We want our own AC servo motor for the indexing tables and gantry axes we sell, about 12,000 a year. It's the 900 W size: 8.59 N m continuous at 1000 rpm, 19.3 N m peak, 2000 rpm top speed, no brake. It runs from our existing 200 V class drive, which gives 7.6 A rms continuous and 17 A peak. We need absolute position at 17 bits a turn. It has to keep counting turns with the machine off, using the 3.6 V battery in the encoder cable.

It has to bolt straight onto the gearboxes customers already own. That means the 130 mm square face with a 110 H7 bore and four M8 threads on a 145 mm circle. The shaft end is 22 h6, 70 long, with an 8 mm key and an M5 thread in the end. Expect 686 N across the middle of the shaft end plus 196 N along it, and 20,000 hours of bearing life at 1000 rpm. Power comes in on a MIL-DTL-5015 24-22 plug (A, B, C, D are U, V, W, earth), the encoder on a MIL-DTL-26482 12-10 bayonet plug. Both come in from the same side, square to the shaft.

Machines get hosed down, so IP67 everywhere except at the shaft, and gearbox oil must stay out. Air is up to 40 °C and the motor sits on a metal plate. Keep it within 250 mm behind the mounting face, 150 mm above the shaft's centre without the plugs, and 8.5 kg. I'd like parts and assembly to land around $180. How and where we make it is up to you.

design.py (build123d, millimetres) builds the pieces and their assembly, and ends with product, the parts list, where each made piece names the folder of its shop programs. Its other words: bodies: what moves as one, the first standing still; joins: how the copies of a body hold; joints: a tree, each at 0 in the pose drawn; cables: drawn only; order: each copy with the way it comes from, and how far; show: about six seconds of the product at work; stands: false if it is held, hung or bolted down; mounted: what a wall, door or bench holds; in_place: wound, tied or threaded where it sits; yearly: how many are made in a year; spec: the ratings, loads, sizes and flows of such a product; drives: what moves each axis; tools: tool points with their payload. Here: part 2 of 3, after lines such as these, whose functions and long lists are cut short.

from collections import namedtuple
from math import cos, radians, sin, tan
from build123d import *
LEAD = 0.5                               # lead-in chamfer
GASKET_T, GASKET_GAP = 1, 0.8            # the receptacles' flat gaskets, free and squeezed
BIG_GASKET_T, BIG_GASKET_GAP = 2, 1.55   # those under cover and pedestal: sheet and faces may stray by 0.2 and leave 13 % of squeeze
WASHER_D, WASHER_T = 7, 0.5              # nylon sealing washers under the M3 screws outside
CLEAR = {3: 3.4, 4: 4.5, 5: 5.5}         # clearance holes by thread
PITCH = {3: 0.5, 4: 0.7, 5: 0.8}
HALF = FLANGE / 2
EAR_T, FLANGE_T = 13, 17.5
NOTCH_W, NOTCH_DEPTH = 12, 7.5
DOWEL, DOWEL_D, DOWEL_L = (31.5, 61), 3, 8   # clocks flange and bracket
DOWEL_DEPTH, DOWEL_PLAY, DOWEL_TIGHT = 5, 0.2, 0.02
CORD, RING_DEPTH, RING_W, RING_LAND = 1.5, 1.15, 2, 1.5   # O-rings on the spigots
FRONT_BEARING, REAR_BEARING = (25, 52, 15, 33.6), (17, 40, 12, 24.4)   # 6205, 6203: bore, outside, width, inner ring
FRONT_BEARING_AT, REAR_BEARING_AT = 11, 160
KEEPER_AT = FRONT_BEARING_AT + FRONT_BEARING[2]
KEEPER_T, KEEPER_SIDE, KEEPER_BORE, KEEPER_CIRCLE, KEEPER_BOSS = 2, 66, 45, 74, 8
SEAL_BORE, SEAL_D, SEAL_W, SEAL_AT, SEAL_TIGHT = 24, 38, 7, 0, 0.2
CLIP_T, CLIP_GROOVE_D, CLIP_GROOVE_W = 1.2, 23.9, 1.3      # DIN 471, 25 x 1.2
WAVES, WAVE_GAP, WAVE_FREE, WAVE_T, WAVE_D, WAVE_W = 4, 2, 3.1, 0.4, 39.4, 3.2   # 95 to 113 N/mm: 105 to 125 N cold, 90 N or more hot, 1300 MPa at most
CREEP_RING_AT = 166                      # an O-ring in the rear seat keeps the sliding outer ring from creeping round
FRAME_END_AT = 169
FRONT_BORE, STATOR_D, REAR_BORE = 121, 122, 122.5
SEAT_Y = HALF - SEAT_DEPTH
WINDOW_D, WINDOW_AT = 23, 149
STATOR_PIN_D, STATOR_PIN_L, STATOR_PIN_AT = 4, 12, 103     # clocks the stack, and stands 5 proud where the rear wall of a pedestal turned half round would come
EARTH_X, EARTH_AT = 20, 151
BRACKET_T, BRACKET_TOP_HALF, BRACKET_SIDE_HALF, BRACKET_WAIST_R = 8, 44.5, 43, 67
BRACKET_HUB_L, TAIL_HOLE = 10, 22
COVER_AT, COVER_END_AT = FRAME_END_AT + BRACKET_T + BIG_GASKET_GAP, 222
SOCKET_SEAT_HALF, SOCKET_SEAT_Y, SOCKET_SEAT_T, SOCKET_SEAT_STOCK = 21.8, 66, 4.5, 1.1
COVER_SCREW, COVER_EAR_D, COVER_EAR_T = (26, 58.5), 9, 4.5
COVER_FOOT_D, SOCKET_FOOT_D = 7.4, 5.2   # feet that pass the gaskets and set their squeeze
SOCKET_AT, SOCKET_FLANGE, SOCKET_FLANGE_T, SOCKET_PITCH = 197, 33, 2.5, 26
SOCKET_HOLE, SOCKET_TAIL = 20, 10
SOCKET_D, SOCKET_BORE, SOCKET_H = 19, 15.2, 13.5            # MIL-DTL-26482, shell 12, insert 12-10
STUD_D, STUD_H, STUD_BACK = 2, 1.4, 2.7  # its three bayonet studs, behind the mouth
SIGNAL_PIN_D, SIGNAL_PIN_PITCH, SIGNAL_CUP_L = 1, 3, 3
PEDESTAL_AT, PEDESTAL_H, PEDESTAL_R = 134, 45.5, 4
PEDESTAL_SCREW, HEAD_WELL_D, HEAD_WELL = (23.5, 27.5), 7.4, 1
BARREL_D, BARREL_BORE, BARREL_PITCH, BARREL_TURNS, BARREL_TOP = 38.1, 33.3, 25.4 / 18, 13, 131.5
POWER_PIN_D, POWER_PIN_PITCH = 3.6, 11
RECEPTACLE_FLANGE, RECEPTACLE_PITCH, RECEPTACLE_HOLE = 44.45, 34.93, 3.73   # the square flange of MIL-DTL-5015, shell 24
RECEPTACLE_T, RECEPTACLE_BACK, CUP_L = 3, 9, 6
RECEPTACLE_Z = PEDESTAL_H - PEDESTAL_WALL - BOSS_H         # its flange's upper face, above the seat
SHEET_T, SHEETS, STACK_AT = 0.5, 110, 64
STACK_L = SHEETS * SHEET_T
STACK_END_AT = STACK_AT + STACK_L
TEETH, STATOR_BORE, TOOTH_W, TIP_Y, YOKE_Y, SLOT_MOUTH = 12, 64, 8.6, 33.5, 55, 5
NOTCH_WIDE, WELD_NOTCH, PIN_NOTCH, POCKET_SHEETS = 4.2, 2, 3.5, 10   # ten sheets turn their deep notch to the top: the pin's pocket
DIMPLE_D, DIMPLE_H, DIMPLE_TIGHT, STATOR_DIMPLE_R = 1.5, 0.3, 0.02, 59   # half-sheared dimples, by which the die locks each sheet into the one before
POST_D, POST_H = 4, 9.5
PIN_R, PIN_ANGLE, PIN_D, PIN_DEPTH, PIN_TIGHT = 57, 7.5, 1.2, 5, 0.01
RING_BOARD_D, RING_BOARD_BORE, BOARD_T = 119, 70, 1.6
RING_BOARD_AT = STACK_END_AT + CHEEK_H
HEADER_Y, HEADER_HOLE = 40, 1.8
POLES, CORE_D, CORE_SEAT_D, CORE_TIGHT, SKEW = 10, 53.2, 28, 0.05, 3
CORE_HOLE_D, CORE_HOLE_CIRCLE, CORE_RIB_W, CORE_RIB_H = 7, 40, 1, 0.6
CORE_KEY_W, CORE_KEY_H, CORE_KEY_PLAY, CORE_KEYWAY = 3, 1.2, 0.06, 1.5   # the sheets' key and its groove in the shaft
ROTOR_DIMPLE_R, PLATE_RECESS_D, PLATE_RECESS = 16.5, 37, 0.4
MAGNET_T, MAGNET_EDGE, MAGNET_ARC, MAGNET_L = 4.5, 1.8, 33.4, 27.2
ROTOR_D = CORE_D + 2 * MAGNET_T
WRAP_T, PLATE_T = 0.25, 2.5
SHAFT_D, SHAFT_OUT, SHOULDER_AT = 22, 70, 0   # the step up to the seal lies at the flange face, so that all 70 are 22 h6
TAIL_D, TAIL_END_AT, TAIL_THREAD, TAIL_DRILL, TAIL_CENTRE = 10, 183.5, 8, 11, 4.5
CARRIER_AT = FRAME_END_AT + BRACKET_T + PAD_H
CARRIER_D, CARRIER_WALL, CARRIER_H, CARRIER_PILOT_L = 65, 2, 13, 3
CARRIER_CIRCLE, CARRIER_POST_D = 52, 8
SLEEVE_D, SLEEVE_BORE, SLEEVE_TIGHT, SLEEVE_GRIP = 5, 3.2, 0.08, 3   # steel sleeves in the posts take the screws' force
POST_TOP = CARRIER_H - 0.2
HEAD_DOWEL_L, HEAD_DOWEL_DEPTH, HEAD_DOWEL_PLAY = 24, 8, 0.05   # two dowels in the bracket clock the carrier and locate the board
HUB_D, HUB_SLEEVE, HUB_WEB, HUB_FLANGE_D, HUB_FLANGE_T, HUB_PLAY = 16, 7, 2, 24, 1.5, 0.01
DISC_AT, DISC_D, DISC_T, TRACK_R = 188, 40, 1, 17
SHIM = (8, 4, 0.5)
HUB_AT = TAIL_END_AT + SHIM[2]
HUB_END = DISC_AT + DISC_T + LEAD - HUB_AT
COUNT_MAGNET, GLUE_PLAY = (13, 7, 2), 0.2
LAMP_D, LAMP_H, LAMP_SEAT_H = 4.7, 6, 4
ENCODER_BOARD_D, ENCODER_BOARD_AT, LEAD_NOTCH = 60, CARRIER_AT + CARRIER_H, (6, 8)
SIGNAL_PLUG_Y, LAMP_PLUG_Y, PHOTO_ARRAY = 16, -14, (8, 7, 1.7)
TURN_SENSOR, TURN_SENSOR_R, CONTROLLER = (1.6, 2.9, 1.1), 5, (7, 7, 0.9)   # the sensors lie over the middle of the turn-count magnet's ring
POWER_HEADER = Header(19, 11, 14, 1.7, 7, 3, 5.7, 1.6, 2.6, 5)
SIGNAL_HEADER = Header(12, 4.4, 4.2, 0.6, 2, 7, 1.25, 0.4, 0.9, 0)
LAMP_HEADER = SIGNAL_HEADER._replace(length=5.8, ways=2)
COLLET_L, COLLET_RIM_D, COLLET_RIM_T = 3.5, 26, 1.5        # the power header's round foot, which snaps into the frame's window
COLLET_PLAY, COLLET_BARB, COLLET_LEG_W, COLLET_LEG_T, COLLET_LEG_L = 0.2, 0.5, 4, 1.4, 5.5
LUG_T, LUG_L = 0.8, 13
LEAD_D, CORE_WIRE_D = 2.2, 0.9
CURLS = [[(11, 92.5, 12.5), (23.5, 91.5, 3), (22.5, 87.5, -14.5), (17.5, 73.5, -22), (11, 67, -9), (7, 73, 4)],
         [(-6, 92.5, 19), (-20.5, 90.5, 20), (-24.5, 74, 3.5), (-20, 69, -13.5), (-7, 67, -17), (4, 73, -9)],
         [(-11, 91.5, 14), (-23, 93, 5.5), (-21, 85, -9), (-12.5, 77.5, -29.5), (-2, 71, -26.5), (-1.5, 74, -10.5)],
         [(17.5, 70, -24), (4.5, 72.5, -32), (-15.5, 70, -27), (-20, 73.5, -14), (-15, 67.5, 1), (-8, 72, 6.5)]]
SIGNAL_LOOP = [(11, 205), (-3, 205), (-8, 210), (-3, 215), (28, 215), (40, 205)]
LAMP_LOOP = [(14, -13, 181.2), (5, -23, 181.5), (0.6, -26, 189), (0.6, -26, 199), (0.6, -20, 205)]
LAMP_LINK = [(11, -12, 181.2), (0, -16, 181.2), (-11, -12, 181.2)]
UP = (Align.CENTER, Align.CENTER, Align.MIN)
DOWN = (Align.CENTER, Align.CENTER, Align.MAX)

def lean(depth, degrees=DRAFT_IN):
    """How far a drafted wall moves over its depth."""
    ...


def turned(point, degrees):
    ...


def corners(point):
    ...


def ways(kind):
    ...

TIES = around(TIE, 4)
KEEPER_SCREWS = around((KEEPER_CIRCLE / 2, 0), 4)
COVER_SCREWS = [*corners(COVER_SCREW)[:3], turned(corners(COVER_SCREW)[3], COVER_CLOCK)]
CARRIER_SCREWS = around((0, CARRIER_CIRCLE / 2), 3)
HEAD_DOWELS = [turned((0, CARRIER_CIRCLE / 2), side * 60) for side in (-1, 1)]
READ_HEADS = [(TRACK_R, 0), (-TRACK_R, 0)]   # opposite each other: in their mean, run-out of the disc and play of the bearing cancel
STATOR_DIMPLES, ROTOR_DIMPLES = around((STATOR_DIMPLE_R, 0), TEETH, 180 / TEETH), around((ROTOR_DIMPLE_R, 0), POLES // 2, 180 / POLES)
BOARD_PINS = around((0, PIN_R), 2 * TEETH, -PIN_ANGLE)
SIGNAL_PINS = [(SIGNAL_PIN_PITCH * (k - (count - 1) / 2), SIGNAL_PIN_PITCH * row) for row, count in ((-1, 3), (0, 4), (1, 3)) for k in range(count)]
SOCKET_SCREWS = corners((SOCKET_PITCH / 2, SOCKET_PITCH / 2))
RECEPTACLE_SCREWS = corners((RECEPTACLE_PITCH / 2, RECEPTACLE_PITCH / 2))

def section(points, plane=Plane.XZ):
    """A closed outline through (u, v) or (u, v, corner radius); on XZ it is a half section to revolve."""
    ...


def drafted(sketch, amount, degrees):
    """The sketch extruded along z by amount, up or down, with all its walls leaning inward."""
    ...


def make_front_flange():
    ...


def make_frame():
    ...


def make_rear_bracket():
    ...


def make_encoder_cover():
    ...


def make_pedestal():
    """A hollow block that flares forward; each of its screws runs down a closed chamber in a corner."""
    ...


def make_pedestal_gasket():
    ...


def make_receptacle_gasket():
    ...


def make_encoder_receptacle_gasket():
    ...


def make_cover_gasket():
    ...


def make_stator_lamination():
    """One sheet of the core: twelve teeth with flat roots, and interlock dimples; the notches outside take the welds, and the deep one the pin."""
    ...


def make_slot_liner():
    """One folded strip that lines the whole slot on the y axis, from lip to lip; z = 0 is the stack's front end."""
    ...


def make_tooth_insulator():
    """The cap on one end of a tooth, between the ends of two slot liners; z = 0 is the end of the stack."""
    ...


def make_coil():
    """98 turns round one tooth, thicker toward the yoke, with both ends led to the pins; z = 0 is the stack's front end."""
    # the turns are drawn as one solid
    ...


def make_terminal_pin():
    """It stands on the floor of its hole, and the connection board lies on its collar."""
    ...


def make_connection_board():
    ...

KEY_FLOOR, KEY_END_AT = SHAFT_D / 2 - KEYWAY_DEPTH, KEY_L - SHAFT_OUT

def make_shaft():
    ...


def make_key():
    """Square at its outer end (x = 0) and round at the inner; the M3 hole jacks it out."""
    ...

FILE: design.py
def make_rotor_lamination():
    """One sheet of the rotor core, with lightening holes, interlock dimples and a small rib between each two magnets.

    Its key lies half the skew off a pole, so the pack that goes on turned over stands the whole skew from the other
    """
    with BuildPart() as part:
        with BuildSketch():
            Circle(CORE_D / 2)
            with PolarLocations(CORE_D / 2, POLES, 180 / POLES):
                Rectangle(2 * CORE_RIB_H, CORE_RIB_W)
            with PolarLocations(CORE_HOLE_CIRCLE / 2, POLES):
                Circle(CORE_HOLE_D / 2, mode=Mode.SUBTRACT)
            Circle((CORE_SEAT_D - CORE_TIGHT) / 2, mode=Mode.SUBTRACT)
            with PolarLocations(CORE_SEAT_D / 2, 1, -SKEW / 2):
                RectangleRounded(2 * CORE_KEY_H, CORE_KEY_W - CORE_KEY_PLAY, 0.3)
        extrude(amount=SHEET_T)
        with Locations(*ROTOR_DIMPLES):
            Cylinder(DIMPLE_D / 2, SHEET_T + DIMPLE_H, align=UP)
            Cylinder((DIMPLE_D - DIMPLE_TIGHT) / 2, DIMPLE_H, align=UP, mode=Mode.SUBTRACT)
    return part.part


def make_magnet():
    """A crowned arc magnet, lying on the x axis of the rotor"""
    r = CORE_D / 2 + 0.02
    with BuildPart() as part:
        with BuildSketch():
            with BuildLine():
                back = ThreePointArc(turned((r, 0), -MAGNET_ARC / 2), (r, 0), turned((r, 0), MAGNET_ARC / 2))
                crown = ThreePointArc(turned((r + MAGNET_EDGE, 0), -MAGNET_ARC / 2), (ROTOR_D / 2, 0), turned((r + MAGNET_EDGE, 0), MAGNET_ARC / 2))
                Line(back @ 0, crown @ 0)
                Line(back @ 1, crown @ 1)
            make_face()
        extrude(amount=MAGNET_L)
    return part.part


def make_magnet_wrap():
    with BuildPart() as part:
        Cylinder(ROTOR_D / 2 + WRAP_T, STACK_L + 2 * PLATE_T - 2 * LEAD, align=UP)
        Hole(ROTOR_D / 2)
    return part.part


def make_balance_plate():
    """Closes the core, with a recess over its last dimples, and is drilled to balance the rotor"""
    with BuildPart() as part:
        Cylinder(ROTOR_D / 2 - 0.02, PLATE_T, align=UP)
        Hole((CORE_SEAT_D - CORE_TIGHT) / 2)
        chamfer(part.faces().sort_by(Axis.Z)[0].inner_wires()[0].edges(), PLATE_RECESS + 0.3)
        Cone(PLATE_RECESS_D / 2 + PLATE_RECESS, PLATE_RECESS_D / 2, PLATE_RECESS, align=UP, mode=Mode.SUBTRACT)
    return part.part


def make_bearing_keeper():
    """A spring-tempered plate that clamps the front bearing's outer ring; it is drawn flat"""
    with BuildPart() as part:
        with BuildSketch():
            RectangleRounded(KEEPER_SIDE, KEEPER_SIDE, 6)
            Circle(KEEPER_BORE / 2, mode=Mode.SUBTRACT)
            with PolarLocations(KEEPER_CIRCLE / 2, 4, 45):
                Circle(CLEAR[4] / 2, mode=Mode.SUBTRACT)
        extrude(amount=KEEPER_T)
    return part.part


# ---------------------------------------------------------------- encoder

def make_disc_hub():
    """z = 0 bears on the shim at the end of the shaft's tail."""
    bore, r, ledge = (TAIL_D + HUB_PLAY) / 2, HUB_D / 2, DISC_AT - HUB_AT
    pocket, well = (COUNT_MAGNET[0] + GLUE_PLAY) / 2, COUNT_MAGNET[1] / 2
    with BuildPart() as part:
        revolve(section([(CLEAR[3] / 2, 0), (bore, 0), (bore, LEAD - HUB_SLEEVE), (bore + LEAD, -HUB_SLEEVE), (r, -HUB_SLEEVE), (r, ledge - HUB_FLANGE_T), (HUB_FLANGE_D / 2, ledge - HUB_FLANGE_T),
                         (HUB_FLANGE_D / 2, ledge), (r, ledge), (r, HUB_END - 0.3), (r - 0.3, HUB_END), (pocket, HUB_END), (pocket, HUB_END - COUNT_MAGNET[2]),
                         (well, HUB_END - COUNT_MAGNET[2]), (well, HUB_WEB), (CLEAR[3] / 2, HUB_WEB)]), axis=Axis.Z)
    return part.part


def make_encoder_carrier():
    """A cup round the code disc: its pilot enters the bracket, its floor holds both lamps, and its three posts the sleeves that the board lies on."""
    r, pilot, top = CARRIER_D / 2, TAIL_HOLE / 2 - 0.05, CARRIER_H + BOARD_T
    slope = lean(top, 1)
    with BuildPart() as part:
        revolve(section([(HUB_D / 2 + 1, -CARRIER_PILOT_L), (pilot - 0.4, -CARRIER_PILOT_L), (pilot - 0.05, LEAD - CARRIER_PILOT_L), (pilot, 0), (r, 0), (r - slope, top),
                         (r - CARRIER_WALL, top), (r - CARRIER_WALL - slope, CARRIER_WALL, 0.8), (HUB_D / 2 + 1.1, CARRIER_WALL)]), axis=Axis.Z)
        with BuildSketch(Plane.XY.offset(1)):
            with PolarLocations(CARRIER_CIRCLE / 2, 3, 90):
                Circle(CARRIER_POST_D / 2)
                Rectangle(r - 1 - CARRIER_CIRCLE / 2, SLEEVE_D, align=(Align.MIN, Align.CENTER))
        extrude(amount=POST_TOP - 1, taper=1)
        with Locations(*CARRIER_SCREWS):
            Cylinder((SLEEVE_D - SLEEVE_TIGHT) / 2, POST_TOP, align=UP, mode=Mode.SUBTRACT)
            Cone(SLEEVE_D / 2 + 0.12, (SLEEVE_D - SLEEVE_TIGHT) / 2, POST_TOP - SLEEVE_GRIP, align=UP, mode=Mode.SUBTRACT)
        with Locations(*HEAD_DOWELS):
            Cone(DOWEL_D / 2 + DOWEL_PLAY + 0.1, DOWEL_D / 2 + DOWEL_PLAY, CARRIER_WALL, align=UP, mode=Mode.SUBTRACT)
        # the lamps' seats, slit for their leads
        with Locations(*[(x, y, CARRIER_WALL) for x, y in READ_HEADS]):
            Cone(LAMP_D / 2 + 1.6, LAMP_D / 2 + 1.5, LAMP_SEAT_H, align=UP)
            Cone((LAMP_D + GLUE_PLAY) / 2, (LAMP_D + GLUE_PLAY) / 2 + 0.05, LAMP_SEAT_H, align=UP, mode=Mode.SUBTRACT)
        with BuildSketch(Plane.XY.offset(CARRIER_WALL + LAMP_SEAT_H), mode=Mode.PRIVATE) as slits:
            with Locations(*READ_HEADS):
                Rectangle(3, LAMP_D, align=(Align.CENTER, Align.MAX))
        add(drafted(slits.sketch, -LAMP_SEAT_H, 1), mode=Mode.SUBTRACT)
    return part.part


def make_encoder_board():
    with BuildPart() as part:
        with BuildSketch():
            Circle(ENCODER_BOARD_D / 2)
            with Locations(*CARRIER_SCREWS):
                Circle(3.2 / 2, mode=Mode.SUBTRACT)
            with Locations(*HEAD_DOWELS):
                Circle((DOWEL_D + HEAD_DOWEL_PLAY) / 2, mode=Mode.SUBTRACT)
            with Locations((0, -ENCODER_BOARD_D / 2)):
                RectangleRounded(LEAD_NOTCH[0], 2 * LEAD_NOTCH[1], 1, mode=Mode.SUBTRACT)
        extrude(amount=BOARD_T)
    return part.part


# ---------------------------------------------------------------- bought parts

def ring(outside, bore, height):
    with BuildPart() as part:
        Cylinder(outside / 2, height, align=UP)
        Hole(bore / 2)
    return part.part


def cap_screw(d, length):
    """ISO 4762"""
    head, key = {3: (5.5, 2.5), 4: (7, 3), 5: (8.5, 4)}[d]
    with BuildPart() as part:
        revolve(section([(0, -length), (0.38 * d, -length), (d / 2, 0.12 * d - length), (d / 2, 0), (head / 2, 0), (head / 2, 0.9 * d), (head / 2 - 0.08 * d, d), (0, d)]), axis=Axis.Z)
        with BuildSketch(Plane.XY.offset(d)):
            RegularPolygon(key / 2, 6, major_radius=False)
        extrude(amount=-0.55 * d, mode=Mode.SUBTRACT)
    return part.part


def pan_screw(d, length, low=False):
    """ISO 7045, or with the low head of JIS B 1111; at 2.9 the thread-forming screw for plastics, with its point."""
    head, high, point = {2.9: (5.5, 2.4, 0.8 * d), 3: (5.5, 2, 0.12 * d) if low else (5.6, 2.4, 0.12 * d), 4: (8, 3.1, 0.12 * d)}[d]
    with BuildPart() as part:
        revolve(section([(0, -length), (d / 2 - min(point, 0.4 * d), -length), (d / 2, point - length), (d / 2, 0), (head / 2, 0), (head / 2, high, 0.55 * high), (0, high)]), axis=Axis.Z)
        with Locations((0, 0, high)):
            Box(d, 0.22 * d, 0.55 * high, align=DOWN, mode=Mode.SUBTRACT)
            Box(0.22 * d, d, 0.55 * high, align=DOWN, mode=Mode.SUBTRACT)
    return part.part


def dowel_pin(d, length):
    with BuildPart() as part:
        Cylinder(d / 2, length, align=UP)
        chamfer(part.edges().filter_by(GeomType.CIRCLE), d / 10)
    return part.part


def inner_ring(bearing):
    bore, _, width, land = bearing
    with BuildPart() as part:
        Cylinder(land / 2, width, align=UP)
        Hole(bore / 2)
        chamfer(part.edges().filter_by(GeomType.CIRCLE), 0.3)
        with Locations((0, 0, width / 2)):
            Torus(land / 2 + width / 5, width / 4 + 0.02, mode=Mode.SUBTRACT)
    return part.part


def outer_ring(bearing):
    """With its seals and its row of balls, which runs in the inner ring's raceway."""
    # balls, cage and seals are drawn in one with the ring
    _, outside, width, land = bearing
    with BuildPart() as part:
        Cylinder(outside / 2, width, align=UP)
        chamfer(part.edges().filter_by(GeomType.CIRCLE), 0.3)
        Hole(land / 2 + 0.2)
        with Locations((0, 0, width / 2)):
            Torus(land / 2 + width / 5, width / 4)
    return part.part


def o_ring(bore):
    with BuildPart() as part:
        Torus((bore + CORD) / 2, CORD / 2)
    return part.part


def make_oil_seal():
    """A steel-cased seal; z = 0 is its closed back with the dust lip. Its open side and sprung lip face out of the motor, toward the driven machine's oil."""
    r, lip = (SEAL_D + SEAL_TIGHT) / 2, SEAL_BORE / 2
    with BuildPart() as part:
        revolve(section([(lip, 0), (lip + 1, 0.3), (lip + 3, 0.3), (lip + 3.5, 1), (r - 1.5, 1), (r - 1.2, 0), (r - 0.3, 0), (r, 0.3), (r, SEAL_W - 0.7), (r - 0.4, SEAL_W), (r - 1.8, SEAL_W),
                         (r - 1.8, 2.6), (lip + 2.6, 2.6), (lip + 2.6, SEAL_W - 1), (lip + 1, SEAL_W - 1), (lip - 0.15, SEAL_W - 2), (lip + 1, 2), (lip, 0.6)]), axis=Axis.Z)
    return part.part


def make_snap_ring():
    with BuildPart() as part:
        with BuildSketch():
            with Locations((0, -0.6)):
                Circle(CLIP_GROOVE_D / 2 + 2.4)
            with Locations((0, CLIP_GROOVE_D / 2 + 2)):
                RectangleRounded(10, 4.4, 1.5)
                with GridLocations(5.6, 1, 2, 1):
                    Circle(1, mode=Mode.SUBTRACT)
                Rectangle(1.5, 8, mode=Mode.SUBTRACT)
            Circle(CLIP_GROOVE_D / 2, mode=Mode.SUBTRACT)
        extrude(amount=CLIP_T)
    return part.part


def make_wave_washer():
    """It is drawn 0.15 into both of its seats."""
    rise, span = (WAVE_GAP + 0.3 - WAVE_T) / 2, 360 // WAVES
    with BuildPart() as part:
        for start in range(0, 360, span):
            edges = [Edge.make_spline([Vector(*turned((r, 0), start + a), rise * (1 - cos(radians(WAVES * a)))) for a in range(0, span + 1, span // 10)]) for r in (WAVE_D / 2 - WAVE_W, WAVE_D / 2)]
            extrude(Face.make_surface_from_curves(*edges), amount=WAVE_T, dir=(0, 0, 1))
    return part.part


def make_power_receptacle():
    """The shell with its insert; z = 0 is the upper face of its flange."""
    # the insulating insert is drawn in one with the shell, and the thread as rings
    top, r = BARREL_TOP - SEAT_Y - RECEPTACLE_Z, BARREL_D / 2
    start = top - 2.5 - BARREL_TURNS * BARREL_PITCH
    thread = [p for k in range(BARREL_TURNS) for p in ((r, start + (k + 0.2) * BARREL_PITCH), (r - 0.8, start + (k + 0.6) * BARREL_PITCH), (r, start + (k + 1) * BARREL_PITCH))]
    with BuildPart() as part:
        revolve(section([(0, -RECEPTACLE_BACK), (r - 6, -RECEPTACLE_BACK), (r - 6, 0), (r, 0), *thread, (r - 1, top - 1.8), (r - 1, top - 0.4), (r - 1.4, top),
                         (BARREL_BORE / 2 + 0.3, top), (BARREL_BORE / 2, top - 0.3), (BARREL_BORE / 2, top / 2 - 2), (0, top / 2 - 2)]), axis=Axis.Z)
        with BuildSketch():
            RectangleRounded(RECEPTACLE_FLANGE, RECEPTACLE_FLANGE, 4)
            with Locations(*RECEPTACLE_SCREWS):
                Circle(RECEPTACLE_HOLE / 2, mode=Mode.SUBTRACT)
        extrude(amount=-RECEPTACLE_T)
        with Locations((0, BARREL_BORE / 2, top - 1)):   # the key that clocks the plug
            Box(2.4, 3, top / 2 + 2, align=DOWN)
        with GridLocations(POWER_PIN_PITCH, POWER_PIN_PITCH, 2, 2):
            Cylinder(POWER_PIN_D / 2, 2 * top, mode=Mode.SUBTRACT)
    return part.part


def make_power_pin():
    top, r = BARREL_TOP - SEAT_Y - RECEPTACLE_Z - 1.5, POWER_PIN_D / 2
    with BuildPart() as part:
        revolve(section([(0, -RECEPTACLE_BACK - CUP_L), (r + 0.6, -RECEPTACLE_BACK - CUP_L), (r + 0.6, -RECEPTACLE_BACK), (r, -RECEPTACLE_BACK), (r, top, r - 0.2), (0, top)]), axis=Axis.Z)
    return part.part


def make_encoder_receptacle():
    """A keyed barrel for ten pins, with three studs that the plug's bayonet ring locks on; z = 0 is the underside of its flange."""
    with BuildPart() as part:
        with BuildSketch():
            RectangleRounded(SOCKET_FLANGE, SOCKET_FLANGE, 3)
            with Locations(*SOCKET_SCREWS):
                Circle(CLEAR[3] / 2, mode=Mode.SUBTRACT)
        extrude(amount=SOCKET_FLANGE_T)
        with Locations(*SOCKET_SCREWS):
            Cylinder(SOCKET_FOOT_D / 2, GASKET_GAP, align=DOWN)
            Cylinder(CLEAR[3] / 2, GASKET_GAP, align=DOWN, mode=Mode.SUBTRACT)
        Cylinder(SOCKET_D / 2, SOCKET_H, align=UP)
        for angle in (0, 120, 240):
            with Locations(Location((0, 0, SOCKET_H - STUD_BACK), (0, 0, angle))):
                Cylinder(STUD_D / 2, SOCKET_D / 2 + STUD_H, rotation=(-90, 0, 0), align=UP)
        Cylinder(SOCKET_HOLE / 2 - 0.2, SOCKET_TAIL, align=DOWN)
        with Locations((0, 0, SOCKET_FLANGE_T + 1)):
            Cylinder(SOCKET_BORE / 2, SOCKET_H, align=UP, mode=Mode.SUBTRACT)
            with Locations((0, SOCKET_BORE / 2)):
                Box(2, 2, SOCKET_H - SOCKET_FLANGE_T - 2, align=UP)
        with Locations(*SIGNAL_PINS):
            Cylinder(SIGNAL_PIN_D / 2, 2 * SOCKET_H, mode=Mode.SUBTRACT)
    return part.part


def make_signal_pin():
    r, top, tail = SIGNAL_PIN_D / 2, SOCKET_H - 2.5, -SOCKET_TAIL
    with BuildPart() as part:
        revolve(section([(0, tail - SIGNAL_CUP_L), (r + 0.3, tail - SIGNAL_CUP_L), (r + 0.3, tail), (r, tail), (r, top, r - 0.1), (0, top)]), axis=Axis.Z)
    return part.part


def header_pin(kind):
    """It ends below its header in a barrel that is crimped on a lead, or in a tail that lies on the board"""
    with BuildPart() as part:
        Cylinder(kind.pin / 2, 0.85 * kind.height, align=UP)
        if kind.crimp:
            Cylinder(kind.socket / 2, kind.crimp, align=DOWN)
        else:
            with Locations((0, kind.pin, 0)):
                Box(1.5 * kind.pin, kind.width / 2 + 2 * kind.pin, kind.pin / 2, align=(Align.CENTER, Align.MAX, Align.MIN))
    return part.part


def header(kind):
    """A shrouded, keyed header, open toward +z, with a lead-in and the window that its plug latches in"""
    with BuildPart() as part:
        Box(kind.length, kind.width, kind.height, align=UP)
        with Locations((0, 0, kind.height / 3)):
            Box(kind.length - 2 * kind.wall, kind.width - 2 * kind.wall, kind.height, align=UP, mode=Mode.SUBTRACT)
        chamfer(part.faces().sort_by(Axis.Z)[-1].inner_wires()[0].edges(), kind.wall / 2)
        with Locations((0, kind.width / 2, 0.6 * kind.height)):
            Box(kind.length / 4, 3 * kind.wall, kind.height / 5, mode=Mode.SUBTRACT)
        with Locations(*ways(kind)):
            add(header_pin(kind), mode=Mode.SUBTRACT)
    return part.part


def make_power_header():
    """The header on a round foot, whose two slit legs catch under the frame's wall; its shroud stands above the frame"""
    r, barb, inner = (WINDOW_D - COLLET_PLAY) / 2, WINDOW_D / 2 + COLLET_BARB, WINDOW_D / 2 - COLLET_LEG_T
    tip, floor = COLLET_L - COLLET_LEG_L, COLLET_L + COLLET_RIM_T
    with BuildPart() as part:
        revolve(section([(inner, tip), (r - 0.3, tip), (barb, -0.3), (barb, 0), (r, 0), (r, COLLET_L), (inner, COLLET_L)]), axis=Axis.Z)
        Box(COLLET_LEG_W, 2 * WINDOW_D, 2 * COLLET_LEG_L, mode=Mode.INTERSECT)
        revolve(section([(inner, 0), (r - LEAD, 0), (r, LEAD), (r, COLLET_L), (inner, COLLET_L)]), axis=Axis.Z)
        with GridLocations(COLLET_LEG_W + 0.8, 1, 2, 1):
            Box(1, 2 * WINDOW_D, 2 * COLLET_LEG_L, mode=Mode.SUBTRACT)
        with BuildSketch(Plane.XY.offset(floor)):
            Circle(COLLET_RIM_D / 2)
            Rectangle(POWER_HEADER.length - 1, POWER_HEADER.width - 1, mode=Mode.SUBTRACT)
        extrude(amount=-COLLET_RIM_T)
        add(header(POWER_HEADER))
    return part.part


def plug_socket(kind):
    """The crimped contact that slides over a header's pin"""
    with BuildPart() as part:
        with Locations((0, 0, kind.height / 3)):
            Cylinder(kind.socket / 2, 2 * kind.height / 3 + kind.proud, align=UP)
            Cylinder(kind.pin / 2, 2 * kind.height / 3, align=UP, mode=Mode.SUBTRACT)
    return part.part


def plug(kind):
    """The plug of a header, where it sits in it, with its lead-in, its latch and the pad that frees this"""
    with BuildPart() as part:
        with Locations((0, 0, kind.height / 3)):
            Box(kind.length - 2 * kind.wall - 0.06, kind.width - 2 * kind.wall - 0.06, 2 * kind.height / 3 + kind.proud, align=UP)
        chamfer(part.faces().sort_by(Axis.Z)[0].edges(), kind.wall / 3)
        with Locations((0, kind.width / 2 - kind.wall, 0.6 * kind.height)):
            Box(kind.length / 4 - 0.2, 0.7, kind.height / 5 - 0.06)
        with Locations((0, kind.width / 2 - kind.wall, kind.height + kind.proud)):
            Box(kind.length / 3, 2 * kind.wall, 0.7 * kind.proud, align=DOWN)
        with Locations(*ways(kind)):
            Cylinder(kind.socket / 2, kind.height + kind.proud, align=UP, mode=Mode.SUBTRACT)
    return part.part


def make_earth_lug():
    with BuildPart() as part:
        with BuildSketch():
            Circle(4)
            Rectangle(4, LUG_L - 1, align=(Align.CENTER, Align.MAX))
            Circle(4.3 / 2, mode=Mode.SUBTRACT)
        extrude(amount=LUG_T)
        with Locations(Location((0, 6 - LUG_L, 2.2), (90, 0, 0))):
            Cylinder(2.1, 6, align=UP)
    return part.part


def make_lamp():
    with BuildPart() as part:
        revolve(section([(0, 0), (LAMP_D / 2, 0), (LAMP_D / 2, LAMP_H, 1.5), (0, LAMP_H)]), axis=Axis.Z)
        Box(2.6, LAMP_D - 1, 2.4, align=(Align.CENTER, Align.MAX, Align.MIN))
    return part.part


def chip(length, width, height):
    """A packaged chip that stands on its board at z = 0"""
    with BuildPart() as part:
        Box(length, width, height, align=UP)
    return part.part


def make_photo_array():
    with BuildPart() as part:
        Box(*PHOTO_ARRAY, align=DOWN)
        with Locations((0, 0, -PHOTO_ARRAY[2])):
            Box(4, 3, 0.3, align=DOWN)
    return part.part


# ---------------------------------------------------------------- the motor

AXIS = Plane((0, 0, HALF), x_dir=(-1, 0, 0), z_dir=(0, 1, 0)).location
FLIP = Rot(0, 180, 0)


def at(z, place=(0, 0), turn=0):
    """A place z behind the flange face, turned about the shaft."""
    return AXIS * Rot(0, 0, turn) * Pos(*place, z)


def above(y, z, place=(0, 0)):
    """An upright place y above the shaft and z behind the flange face."""
    return Pos(place[0], z + place[1], HALF + y)


def spot(x, y, z):
    """A point x to the right of the shaft, y above it and z behind the flange face."""
    return [x, z, HALF + y]


TOOTH_TURNS = [360 / TEETH * k for k in range(TEETH)]
STATOR_TURNS = [0 if abs(STACK_AT + (k + 0.5) * SHEET_T - STATOR_PIN_AT) < POCKET_SHEETS * SHEET_T / 2 else 360 / TEETH for k in range(SHEETS)]
PACK = SHEETS // 2
ROW_TURNS = [90 - SKEW / 2, 90 + SKEW / 2]

# the front pack lies turned over, so that the keys of both stand at the top
SHEET_PLACES = [*[at(STACK_AT + (k + 1) * SHEET_T, turn=ROW_TURNS[0]) * Rot(180, 0, 0) for k in range(PACK)], *[at(STACK_AT + k * SHEET_T, turn=ROW_TURNS[1]) for k in range(PACK, SHEETS)]]
MAGNET_PLACES = [(STACK_AT + (row + 0.5) * STACK_L / 2 - MAGNET_L / 2, turn + 360 / POLES * k) for row, turn in enumerate(ROW_TURNS) for k in range(POLES)]
POWER_PINS = corners((POWER_PIN_PITCH / 2, POWER_PIN_PITCH / 2))
RING_AT = RING_LAND + RING_W / 2
RECEPTACLE_Y, SOCKET_Y = SEAT_Y + RECEPTACLE_Z, SOCKET_SEAT_Y + GASKET_GAP
SQUEEZE, BIG_SQUEEZE = (GASKET_T - GASKET_GAP) / 2, (BIG_GASKET_T - BIG_GASKET_GAP) / 2
PLUG_Y = SEAT_Y - COLLET_L
PARTS_AT = ENCODER_BOARD_AT + BOARD_T

if __name__ == "__main__":
    stator_sheet, rotor_sheet, insulator, coil, pin = make_stator_lamination(), make_rotor_lamination(), make_tooth_insulator(), make_coil(), make_terminal_pin()
    liner, lamp, array, sleeve, head_dowel = make_slot_liner(), make_lamp(), make_photo_array(), ring(SLEEVE_D, SLEEVE_BORE, CARRIER_H), dowel_pin(DOWEL_D, HEAD_DOWEL_L)
    magnet, plate, power_pin, dowel, turn_sensor = make_magnet(), make_balance_plate(), make_power_pin(), dowel_pin(DOWEL_D, DOWEL_L), chip(*TURN_SENSOR)
    power_header_pin, power_socket, signal_pin = header_pin(POWER_HEADER), plug_socket(POWER_HEADER), make_signal_pin()
    small_pin, small_socket, washer = header_pin(SIGNAL_HEADER), plug_socket(SIGNAL_HEADER), ring(WASHER_D, 3.2, WASHER_T)
    tie_screw, keeper_screw, cover_screw = cap_screw(5, 20), cap_screw(4, 10), cap_screw(4, 12)
    pedestal_screw, receptacle_screw, socket_screw, encoder_screw = pan_screw(3, 50, low=True), pan_screw(2.9, 9.5), pan_screw(3, 8), pan_screw(3, 20)
    assembly = Compound(children=[
        at(FLANGE_T) * make_frame(),  # Frame-1
        at(0) * make_front_flange(),  # Front flange-1
        at(FRAME_END_AT) * make_rear_bracket(),  # Rear bracket-1
        at(COVER_AT) * make_encoder_cover(),  # Encoder cover-1
        above(SEAT_Y, PEDESTAL_AT) * make_pedestal(),  # Pedestal-1
        *[at(NOTCH_DEPTH, p) * FLIP * tie_screw for p in TIES],  # Flange screw
        *[at(FRAME_END_AT + BRACKET_T, p) * tie_screw for p in TIES],  # Bracket screw
        *[at(COVER_AT + COVER_EAR_T, p) * cover_screw for p in COVER_SCREWS],  # Cover screw
        *[above(SEAT_Y + PEDESTAL_H - HEAD_WELL, PEDESTAL_AT, p) * washer for p in corners(PEDESTAL_SCREW)],  # Pedestal screw seal
        *[above(SEAT_Y + PEDESTAL_H - HEAD_WELL + WASHER_T, PEDESTAL_AT, p) * pedestal_screw for p in corners(PEDESTAL_SCREW)],  # Pedestal screw
        *[at(z - DOWEL_L / 2, DOWEL) * dowel for z in (FLANGE_T, FRAME_END_AT)],  # Dowel
        at(FLANGE_T + RING_AT) * o_ring(FRONT_BORE - 2.5),  # Front O-ring-1
        at(FRAME_END_AT - RING_AT) * o_ring(REAR_BORE - 2.5),  # Rear O-ring-1
        at(COVER_AT - BIG_GASKET_GAP - BIG_SQUEEZE) * make_cover_gasket(),  # Cover gasket-1
        above(SEAT_Y - BIG_SQUEEZE, PEDESTAL_AT) * make_pedestal_gasket(),  # Pedestal gasket-1
        *[at(STACK_AT + k * SHEET_T, turn=a) * stator_sheet for k, a in enumerate(STATOR_TURNS)],  # Stator lamination
        *[at(STACK_AT, turn=a - 180 / TEETH) * liner for a in TOOTH_TURNS],  # Slot liner
        *[at(STACK_AT, turn=a) * FLIP * insulator for a in TOOTH_TURNS],  # Tooth insulator
        *[at(STACK_END_AT, turn=a) * insulator for a in TOOTH_TURNS],  # Tooth insulator
        *[at(STACK_AT, turn=a) * coil for a in TOOTH_TURNS],  # Coil
        *[at(STACK_END_AT + POST_H - PIN_DEPTH, p) * pin for p in BOARD_PINS],  # Terminal pin
        at(RING_BOARD_AT) * make_connection_board(),  # Connection board-1
        above(STATOR_D / 2 - PIN_NOTCH, STATOR_PIN_AT) * dowel_pin(STATOR_PIN_D, STATOR_PIN_L),  # Stator pin-1
        above(PLUG_Y, WINDOW_AT) * make_power_header(),  # Power header-1
        *[above(PLUG_Y, WINDOW_AT, p) * power_header_pin for p in ways(POWER_HEADER)],  # Power header pin
        above(PLUG_Y, WINDOW_AT) * plug(POWER_HEADER),  # Power plug-1
        *[above(PLUG_Y, WINDOW_AT, p) * power_socket for p in ways(POWER_HEADER)],  # Power plug socket
        above(SEAT_Y, EARTH_AT, (EARTH_X, 0)) * make_earth_lug(),  # Earth lug-1
        above(SEAT_Y + LUG_T, EARTH_AT, (EARTH_X, 0)) * pan_screw(4, 6),  # Earth screw-1
        above(RECEPTACLE_Y, PEDESTAL_AT) * make_power_receptacle(),  # Power receptacle-1
        *[above(RECEPTACLE_Y, PEDESTAL_AT, p) * power_pin for p in POWER_PINS],  # Power pin
        above(RECEPTACLE_Y - SQUEEZE, PEDESTAL_AT) * make_receptacle_gasket(),  # Receptacle gasket-1
        *[above(RECEPTACLE_Y - RECEPTACLE_T, PEDESTAL_AT, p) * FLIP * receptacle_screw for p in RECEPTACLE_SCREWS],  # Receptacle screw
        at(0) * make_shaft(),  # Shaft-1
        above(KEY_FLOOR, -SHAFT_OUT) * Rot(0, 0, 90) * make_key(),  # Key-1
        *[place * rotor_sheet for place in SHEET_PLACES],  # Rotor lamination
        *[at(z, turn=a) * magnet for z, a in MAGNET_PLACES],  # Magnet
        at(STACK_AT - PLATE_T + LEAD) * make_magnet_wrap(),  # Magnet wrap-1
        at(STACK_AT) * FLIP * plate,  # Balance plate-1
        at(STACK_END_AT) * plate,  # Balance plate-2
        at(FRONT_BEARING_AT) * inner_ring(FRONT_BEARING),  # Front bearing inner ring-1
        at(FRONT_BEARING_AT) * outer_ring(FRONT_BEARING),  # Front bearing outer ring-1
        at(REAR_BEARING_AT) * inner_ring(REAR_BEARING),  # Rear bearing inner ring-1
        at(REAR_BEARING_AT) * outer_ring(REAR_BEARING),  # Rear bearing outer ring-1
        at(KEEPER_AT, turn=45) * make_bearing_keeper(),  # Bearing keeper-1
        *[at(KEEPER_AT + KEEPER_T, p) * keeper_screw for p in KEEPER_SCREWS],  # Keeper screw
        at(FRONT_BEARING_AT - CLIP_T) * make_snap_ring(),  # Snap ring-1
        at(REAR_BEARING_AT + REAR_BEARING[2] - 0.15) * make_wave_washer(),  # Wave washer-1
        at(CREEP_RING_AT) * o_ring(REAR_BEARING[1] - 0.5),  # Bearing O-ring-1
        at(SEAL_AT + SEAL_W) * FLIP * make_oil_seal(),  # Oil seal-1
        at(CARRIER_AT) * make_encoder_carrier(),  # Encoder carrier-1
        *[at(CARRIER_AT, p) * sleeve for p in CARRIER_SCREWS],  # Post sleeve
        *[at(CARRIER_AT - HEAD_DOWEL_DEPTH, p) * head_dowel for p in HEAD_DOWELS],  # Encoder dowel
        *[at(CARRIER_AT + CARRIER_WALL, p) * lamp for p in READ_HEADS],  # Encoder lamp
        at(TAIL_END_AT) * ring(*SHIM),  # Gap shim-1
        at(HUB_AT) * make_disc_hub(),  # Disc hub-1
        at(DISC_AT) * ring(DISC_D, HUB_D + GLUE_PLAY, DISC_T),  # Code disc-1
        at(HUB_AT + HUB_END - COUNT_MAGNET[2]) * ring(*COUNT_MAGNET),  # Turn-count magnet-1
        at(HUB_AT + HUB_WEB) * cap_screw(3, 8),  # Hub screw-1
        at(ENCODER_BOARD_AT) * make_encoder_board(),  # Encoder board-1
        *[at(ENCODER_BOARD_AT, (0, -TRACK_R), turn) * array for turn in (90, -90)],  # Photodiode array
        *[at(ENCODER_BOARD_AT, (0, TURN_SENSOR_R), turn) * FLIP * turn_sensor for turn in (0, 90)],  # Turn sensor
        at(PARTS_AT) * chip(*CONTROLLER),  # Encoder controller-1
        *[at(PARTS_AT, p) * encoder_screw for p in CARRIER_SCREWS],  # Encoder screw
        at(PARTS_AT, (0, SIGNAL_PLUG_Y)) * header(SIGNAL_HEADER),  # Signal header-1
        *[at(PARTS_AT, (x, SIGNAL_PLUG_Y)) * small_pin for x, _ in ways(SIGNAL_HEADER)],  # Signal header pin
        at(PARTS_AT, (0, SIGNAL_PLUG_Y)) * plug(SIGNAL_HEADER),  # Signal plug-1
        *[at(PARTS_AT, (x, SIGNAL_PLUG_Y)) * small_socket for x, _ in ways(SIGNAL_HEADER)],  # Signal plug socket
        at(PARTS_AT, (0, LAMP_PLUG_Y)) * header(LAMP_HEADER),  # Lamp header-1
        *[at(PARTS_AT, (x, LAMP_PLUG_Y)) * small_pin for x, _ in ways(LAMP_HEADER)],  # Lamp header pin
        at(PARTS_AT, (0, LAMP_PLUG_Y)) * plug(LAMP_HEADER),  # Lamp plug-1
        *[at(PARTS_AT, (x, LAMP_PLUG_Y)) * small_socket for x, _ in ways(LAMP_HEADER)],  # Lamp plug socket
        above(SOCKET_SEAT_Y - SQUEEZE, SOCKET_AT) * make_encoder_receptacle_gasket(),  # Encoder receptacle gasket-1
        above(SOCKET_Y, SOCKET_AT) * make_encoder_receptacle(),  # Encoder receptacle-1
        *[above(SOCKET_Y, SOCKET_AT, p) * signal_pin for p in SIGNAL_PINS],  # Signal pin
        *[above(SOCKET_Y + SOCKET_FLANGE_T, SOCKET_AT, p) * washer for p in SOCKET_SCREWS],  # Receptacle screw seal
        *[above(SOCKET_Y + SOCKET_FLANGE_T + WASHER_T, SOCKET_AT, p) * socket_screw for p in SOCKET_SCREWS],  # Encoder receptacle screw
    ])


def copies(name, count, first=1):
    return [f"{name}-{k}" for k in range(first, first + count)]


def put(names, way, travel):
    return {"put": [names] if isinstance(names, str) else names, "from": way, "travel": travel}


def made(folder, material, finish, **more):
    return {"folder": folder, "material": material, "finish": finish, **more}


def bought(name, finish, material, grams, **more):
    return {"bought": name, "finish": finish, "material": material, "grams": grams, **more}


def connector(piece, contact, name, finish, grams, contact_grams):
    """The two pieces of a bought header or plug: its housing and its contacts."""
    return {piece: bought(name, finish, "PA6 V0", grams), f"{piece} {contact}": bought(name, "tin", "phosphor bronze", contact_grams)}


def unit(piece, contact, count):
    return [f"{piece}-1", *copies(contact, count)]


def screw(name, finish="blackened steel"):
    """A machine screw with a pre-applied thread-locking patch, DIN 267-27."""
    return {"bought": f"{name} with locking patch", "finish": finish}


def lead(d, colour, points, first, last):
    """A wire through fixed points, which leaves along first and arrives along last."""
    between = [[round(v, 2) for v in (Vector(c) - Vector(b)).normalized() + (Vector(b) - Vector(a)).normalized()] for a, b, c in zip(points, points[1:], points[2:])]
    return {"d": d, "finish": f"{colour} plastic", "through": [["stator", point, way] for point, way in zip(points, [first, *between, last])]}


REAR, FRONT, TOP, BELOW = [0, 1, 0], [0, -1, 0], [0, 0, 1], [0, 0, -1]
STATOR_SHEETS, ROTOR_SHEETS = copies("Stator lamination", SHEETS), copies("Rotor lamination", SHEETS)
COILS, PINS, MAGNETS = copies("Coil", TEETH), copies("Terminal pin", 2 * TEETH), copies("Magnet", 2 * POLES)
FRONT_PACK, REAR_PACK = ROTOR_SHEETS[:PACK], ROTOR_SHEETS[PACK:]
LINERS, LAMPS, ARRAYS, SLEEVES = copies("Slot liner", TEETH), copies("Encoder lamp", 2), copies("Photodiode array", 2), copies("Post sleeve", 3)
FRONT_INSULATORS, REAR_INSULATORS = copies("Tooth insulator", TEETH), copies("Tooth insulator", TEETH, TEETH + 1)
BLACK, RESIN = "#2c2a2b paint", "#2f2d2e plastic"
POWER_UNIT = "4-pin circular power receptacle, MIL-DTL-5015 24-22, rear mounted, long barrel, 1 1/2-18 UNEF, earth pin D bonded to the shell, 500 V 46 A"
SIGNAL_UNIT = "10-pin circular signal receptacle with bayonet lock, MIL-DTL-26482 12-10, wide flange, 125 V 3 A"
KINDS = {"Power": POWER_HEADER, "Signal": SIGNAL_HEADER, "Lamp": LAMP_HEADER}
HEADERS = {name: unit(f"{name} header", f"{name} header pin", kind.ways) for name, kind in KINDS.items()}
PLUGS = {name: unit(f"{name} plug", f"{name} plug socket", kind.ways) for name, kind in KINDS.items()}
CUP_Y, PLUG_TOP = RECEPTACLE_Y - RECEPTACLE_BACK - CUP_L, PLUG_Y + POWER_HEADER.height + POWER_HEADER.proud
LAMP_LEAD_Y, LAMP_LEAD_AT = 1 - LAMP_D, CARRIER_AT + CARRIER_WALL + 1.2
SMALL_PLUG_AT = PARTS_AT + SIGNAL_HEADER.height + SIGNAL_HEADER.proud
LEAD_STARTS = [*[(spot(x, PLUG_TOP, WINDOW_AT), TOP) for x, _ in ways(POWER_HEADER)[::-1]], (spot(EARTH_X, SEAT_Y + 2.2, EARTH_AT - LUG_L), FRONT)]
# seen from above, pins A, B, C and D run clockwise from the receptacle's key; they take U, V, W and earth, as servo power cables have them
LEAD_ENDS = [POWER_PINS[k] for k in (0, 3, 2, 1)]

product = {
    "name": "AC servo motor, 130 mm flange, 900 W, 1000 rpm, absolute encoder",
    "yearly": 12000,
    "pieces": {
        "Frame": made("frame", "aluminium 6063-T6", BLACK),
        # painted black all over, but for its face, pilot and seats, which are masked and stay bright
        "Front flange": made("front_flange", "aluminium A380", "aluminium", inside=BLACK),
        "Rear bracket": made("rear_bracket", "aluminium A380", BLACK),
        "Encoder cover": made("encoder_cover", "aluminium A380", BLACK),
        "Pedestal": made("pedestal", "PBT-GF30 V0", RESIN),
        "Stator lamination": made("stator_lamination", "electrical steel M400-50A", "steel"),
        "Rotor lamination": made("rotor_lamination", "electrical steel M400-50A", "steel"),
        "Tooth insulator": made("tooth_insulator", "PBT-GF30 V0", "#e4dab8 plastic"),
        "Connection board": made("connection_board", "FR4", "green"),
        "Shaft": made("shaft", "steel C45", "steel"),
        "Key": made("key", "steel C45", "steel"),
        "Balance plate": made("balance_plate", "brass C260", "brass"),
        "Bearing keeper": made("bearing_keeper", "steel C45", "blackened steel"),
        "Disc hub": made("disc_hub", "aluminium 6061-T6", "aluminium"),
        "Encoder carrier": made("encoder_carrier", "PBT-GF30", "black plastic"),
        "Encoder board": made("encoder_board", "FR4", "green"),
        "Cover gasket": made("cover_gasket", "rubber NBR", "black rubber"),
        "Pedestal gasket": made("pedestal_gasket", "rubber NBR", "black rubber"),
        "Receptacle gasket": made("receptacle_gasket", "rubber NBR", "black rubber"),
        "Encoder receptacle gasket": made("encoder_receptacle_gasket", "rubber NBR", "black rubber"),
        # only the wire is bought: the coils are needle-wound on the teeth and varnished
        "Coil": bought("enamelled copper winding wire 0.9 mm class F, 98 turns", "copper", "copper", 91),
        # it is bought on the roll; the inserting machine cuts, creases and folds it
        "Slot liner": bought("slot insulation film NMN 0.25 mm x 61, aramid paper on polyester, class F, 10 kV", "#efe9d6 plastic", "aramid paper", 1.1),
        "Terminal pin": bought("tinned brass terminal pin 1.2 x 13 with knurled foot and collar", "tin", "brass C260", 0.13),
        "Magnet": bought("sintered NdFeB arc magnet N48UH, nickel plated, 16 x 4.5 x 27.2", "nickel", "NdFeB", 12.3),
        "Magnet wrap": bought("resin-bonded glass banding tape 0.25 mm", "#d8cfa0 plastic", "glass fibre tape", 5),
        "Front bearing inner ring": {"bought": "BEARING 6205", "grams": 40},
        "Front bearing outer ring": {"bought": "BEARING 6205", "grams": 88},
        "Rear bearing inner ring": {"bought": "BEARING 6203", "grams": 20},
        "Rear bearing outer ring": {"bought": "BEARING 6203", "grams": 45},
        "Oil seal": bought("radial shaft seal 24 x 38 x 7, NBR, with garter spring", "black rubber", "rubber NBR", 8),
        "Snap ring": bought("circlip DIN 471 25 x 1.2", "blackened steel", "spring steel", 1.9, flexible=True),
        "Wave washer": bought(f"wave spring washer for a 40 mm bearing, {WAVES} waves, free height {WAVE_FREE}, 115 N at {WAVE_GAP}", "blackened steel", "spring steel", 1.2, flexible=True),
        "Front O-ring": {"bought": "ORING 118.5x1.5", "material": "rubber NBR"},
        "Rear O-ring": {"bought": "ORING 120x1.5", "material": "rubber NBR"},
        "Bearing O-ring": {"bought": "ORING 39.5x1.5", "material": "rubber NBR"},
        "Power receptacle": bought(POWER_UNIT, "#1c1b1b paint", "aluminium A380", 55),
        "Power pin": bought(POWER_UNIT, "silver", "brass C360", 4.2),
        "Encoder receptacle": bought(SIGNAL_UNIT, "black plastic", "PBT-GF30", 10),
        "Signal pin": bought(SIGNAL_UNIT, "gold", "brass C360", 0.17),
        **connector("Power header", "pin", "3-way keyed snap-in panel power header with crimp pins, 5.7 pitch, 600 V 23 A", "black plastic", 2.7, 0.4),
        **connector("Power plug", "socket", "3-way keyed latching power plug, 5.7 pitch, 600 V 23 A", "white plastic", 2, 0.5),
        **connector("Signal header", "pin", "7-way keyed header, 1.25 pitch, 50 V 1 A", "#e8e0c8 plastic", 0.15, 0.004),
        **connector("Signal plug", "socket", "7-way keyed latching plug, 1.25 pitch, 50 V 1 A", "white plastic", 0.15, 0.02),
        **connector("Lamp header", "pin", "2-way keyed header, 1.25 pitch, 50 V 1 A", "#e8e0c8 plastic", 0.08, 0.004),
        **connector("Lamp plug", "socket", "2-way keyed latching plug, 1.25 pitch, 50 V 1 A", "white plastic", 0.07, 0.02),
        "Post sleeve": bought("knurled compression limiter 5 x 3.2 x 13", "zinc steel", "free-cutting steel 11SMnPb30", 1.2),
        "Earth lug": bought("crimp ring terminal M4 with serrated eye, 1.5 mm2", "tin", "copper", 1.1),
        "Gap shim": bought("shim ring DIN 988 4 x 8 x 0.5", "steel", "steel DC01", 0.15),
        "Code disc": bought("glass code disc 40 x 16.2 x 1, 17 bit absolute", "clear", "glass", 2.6),
        "Turn-count magnet": bought("ring magnet 13 x 7 x 2, magnetised across", "dark grey plastic", "ferrite", 0.9),
        "Encoder lamp": bought("collimated infrared LED 850 nm, 20 mA, with leads", "nickel", "glass", 0.4),
        # the board's line driver, regulator and other small parts are not drawn
        "Turn sensor": bought("micropower magnetoresistive latch SOT-23, bipolar, 3 V, 0.002 mA, 1 kHz", "black plastic", "glass", 0.01),
        "Encoder controller": bought("microcontroller QFN 7 x 7 x 0.9, 3.3 V, with temperature sensor and sleep mode", "black plastic", "glass", 0.1),
        "Photodiode array": bought("optical encoder photodiode array with fixed grating, sine interpolator and latched serial output, 17 bit, 3.3 V 15 mA", "black plastic", "glass", 0.2),
        "Flange screw": screw("ISO4762 M5x20"),
        "Bracket screw": screw("ISO4762 M5x20"),
        "Cover screw": screw("ISO4762 M4x12"),
        "Keeper screw": screw("ISO4762 M4x10"),
        "Hub screw": screw("ISO4762 M3x8"),
        "Pedestal screw": bought("cross-recess pan head screw JIS B 1111 M3 x 50 with locking patch", "blackened steel", "bolt steel 23MnB4", 2.6,
                                 threads=[{"male": True, "d": 3, "pitch": PITCH[3], "from": [0, 0, -30], "to": [0, 0, -50]}]),
        "Encoder receptacle screw": screw("ISO7045 M3x8"),
        "Pedestal screw seal": {"bought": "NYLON M3", "finish": "black plastic"},
        "Receptacle screw seal": {"bought": "NYLON M3", "finish": "black plastic"},
        "Encoder screw": screw("ISO7045 M3x20", "zinc steel"),
        "Earth screw": {"bought": "ISO7045 M4x6"},
        "Receptacle screw": {"bought": "TAPPING 2.9x9.5"},
        "Dowel": {"bought": "ISO2338 3x8"},
        "Encoder dowel": {"bought": "ISO2338 3x24"},
        "Stator pin": {"bought": "ISO2338 4x12"},
    },
    "bodies": {
        "stator": ["Frame-1"],
        "rotor": ["Shaft-1", "Key-1", *ROTOR_SHEETS, *MAGNETS, "Magnet wrap-1", *copies("Balance plate", 2), "Front bearing inner ring-1", "Rear bearing inner ring-1",
                  "Snap ring-1", "Gap shim-1", "Disc hub-1", "Code disc-1", "Turn-count magnet-1", "Hub screw-1"],
    },
    "joins": [
        # the stack leaves the die interlocked; it is laser-welded along its notches, then shrunk into the frame
        *[[a, b, "weld"] for a, b in zip(STATOR_SHEETS, STATOR_SHEETS[1:])],
        *[[sheet, "Frame-1", "press"] for sheet in STATOR_SHEETS],
        *[[coil_name, half, "tie"] for halves in (FRONT_INSULATORS, REAR_INSULATORS) for coil_name, half in zip(COILS, halves)],
        *[[name, coil_name, "glue"] for name, coil_name in zip(LINERS, COILS)],
        *[[name, REAR_INSULATORS[k // 2], "press"] for k, name in enumerate(PINS)],
        *[[name, COILS[k // 2], "solder"] for k, name in enumerate(PINS)],
        *[[name, "Connection board-1", "solder"] for name in PINS],
        *[[name, "Frame-1", "press"] for name in ("Stator pin-1", *copies("Dowel", 2))],
        *[[name, "Rear bracket-1", "press"] for name in copies("Encoder dowel", 2)],
        *[[name, "Encoder carrier-1", "press"] for name in SLEEVES],
        # the dimples of each rotor sheet are pressed into its neighbour's
        *[[a, b, "press"] for pack in (FRONT_PACK, REAR_PACK) for a, b in zip(pack, pack[1:])],
        # the core's seat is knurled; the key is gripped by the keyway's flanks only
        *[[name, "Shaft-1", "press"] for name in (*ROTOR_SHEETS, *copies("Balance plate", 2), "Key-1", "Front bearing inner ring-1", "Rear bearing inner ring-1")],
        *[[name, ROTOR_SHEETS[SHEETS // 4 + k // POLES * SHEETS // 2], "glue"] for k, name in enumerate(MAGNETS)],
        *[["Magnet wrap-1", name, "glue"] for name in copies("Balance plate", 2)],
        ["Snap ring-1", "Shaft-1", "snap"], ["Power header-1", "Frame-1", "snap"], ["Oil seal-1", "Front flange-1", "press"],
        ["Code disc-1", "Disc hub-1", "glue"], ["Turn-count magnet-1", "Disc hub-1", "glue"], *[[name, "Encoder carrier-1", "glue"] for name in LAMPS],
        *[[name, "Encoder board-1", "solder"] for name in (*ARRAYS, *copies("Turn sensor", 2), "Encoder controller-1", *HEADERS["Signal"], *HEADERS["Lamp"])],
        *[[PLUGS[name][0], HEADERS[name][0], "snap"] for name in KINDS],
    ],
    "joints": [{"name": "shaft", "type": "hinge", "on": "stator", "moves": "rotor", "at": spot(0, 0, 0), "axis": FRONT}],
    # 12 teeth, 10 poles, 196 turns in series a phase. At the shaft, with the magnets at 90 C: 9.1 N m at the rated 7.6 A, 19.5 N m at the peak of 17 A, 175 V at 2000 rpm.
    # A phase has 0.43 ohm cold; at 6 A/mm2 the copper loses 103 W hot, and on its mounting plate in 40 C air the frame runs at about 80 C and the winding at 110 C.
    "drives": [{"joint": "shaft", "by": ["Coil-1", "Magnet-1"], "rated": 8.59, "peak": 19.3, "speed": 12000, "brake": False}],
    # a motor has no payload; this is the 686 N that its shaft end may carry across while it runs
    "tools": [{"on": "Shaft-1", "at": spot(0, 0, -SHAFT_OUT / 2), "payload_kg": 70}],
    # Supply, all from the servo drive in its cabinet, which also holds the overload trip, the dynamic brake and safe torque off:
    #   U, V, W: 200 V class, 7.6 A rated, 17 A peak; pins A, B, C of the power receptacle (46 A), three 1.5 mm2 ETFE leads, power plug and header (23 A), three more leads, connection board, 24 pins, 12 coils in star
    #   earth: pin D of the power receptacle and its shell, 1.5 mm2 lead, longer than the others, ring lug under its own screw on bare frame metal
    #   5 V, 0.12 A and 3.6 V battery, 0.1 mA with the controller asleep, with the RS-485 pair and the shield: encoder receptacle, seven wires, signal plug, encoder board, where a TVS array clamps the pair
    #   both encoder lamps in series, 20 mA from the board's transistor: three wires, lamp plug
    # There is no brake, fan, fuse or stop button on the motor, and the battery lies in the encoder's cable outside.
    # The drive guards the winding by its thermal model and by the temperature that the encoder's controller reports.
    "cables": [
        *[lead(LEAD_D, colour, [start, *[spot(x, y, PEDESTAL_AT + z) for x, y, z in curl], spot(pin_x, CUP_Y, PEDESTAL_AT + pin_z)], way, TOP)
          for colour, (start, way), curl, (pin_x, pin_z) in zip(("red", "white", "blue", "#7fae2e"), LEAD_STARTS, CURLS, LEAD_ENDS)],
        *[lead(LEAD_D, colour, [spot(x, y, z) for y, z in ((HEADER_Y, RING_BOARD_AT + BOARD_T), (PLUG_Y - POWER_HEADER.crimp, WINDOW_AT))], REAR, TOP)
          for colour, (x, _) in zip(("red", "white", "blue"), ways(POWER_HEADER)[::-1])],
        *[lead(CORE_WIRE_D, colour, [*[spot(x, y, z) for y, z in ((SIGNAL_PLUG_Y, SMALL_PLUG_AT), *SIGNAL_LOOP)], spot(pin_x, SOCKET_Y - SOCKET_TAIL - SIGNAL_CUP_L, SOCKET_AT + pin_z)], REAR, TOP)
          for colour, (x, _), (pin_x, pin_z) in zip(("grey", "white", "blue", "brown", "orange", "black", "red"), ways(SIGNAL_HEADER), sorted(p for p in SIGNAL_PINS if p[1] >= 0))],
        *[lead(CORE_WIRE_D, colour, [spot(side * x, y, z) for x, y, z in ((TRACK_R + 0.6, LAMP_LEAD_Y, LAMP_LEAD_AT), *LAMP_LOOP, (LAMP_HEADER.pitch / 2, LAMP_PLUG_Y, SMALL_PLUG_AT))], BELOW, FRONT)
          for colour, side in (("red", -1), ("black", 1))],
        lead(CORE_WIRE_D, "grey", [spot(*p) for p in ((TRACK_R - 0.6, LAMP_LEAD_Y, LAMP_LEAD_AT), *LAMP_LINK, (0.6 - TRACK_R, LAMP_LEAD_Y, LAMP_LEAD_AT))], BELOW, TOP),
    ],
    "order": [
        # the dies stack the sheets: each is blanked onto the one before, and the three packs leave the press in one piece each
        {"group": "stator pack", "steps": [{"put": STATOR_SHEETS[:1]}, *[put(sheet, REAR, 5) for sheet in STATOR_SHEETS[1:]]]},
        {"group": "front rotor pack", "steps": [{"put": FRONT_PACK[:1]}, *[put(sheet, REAR, 5) for sheet in FRONT_PACK[1:]]]},
        {"group": "rear rotor pack", "steps": [{"put": REAR_PACK[-1:]}, *[put(sheet, FRONT, 5) for sheet in REAR_PACK[-2::-1]]]},
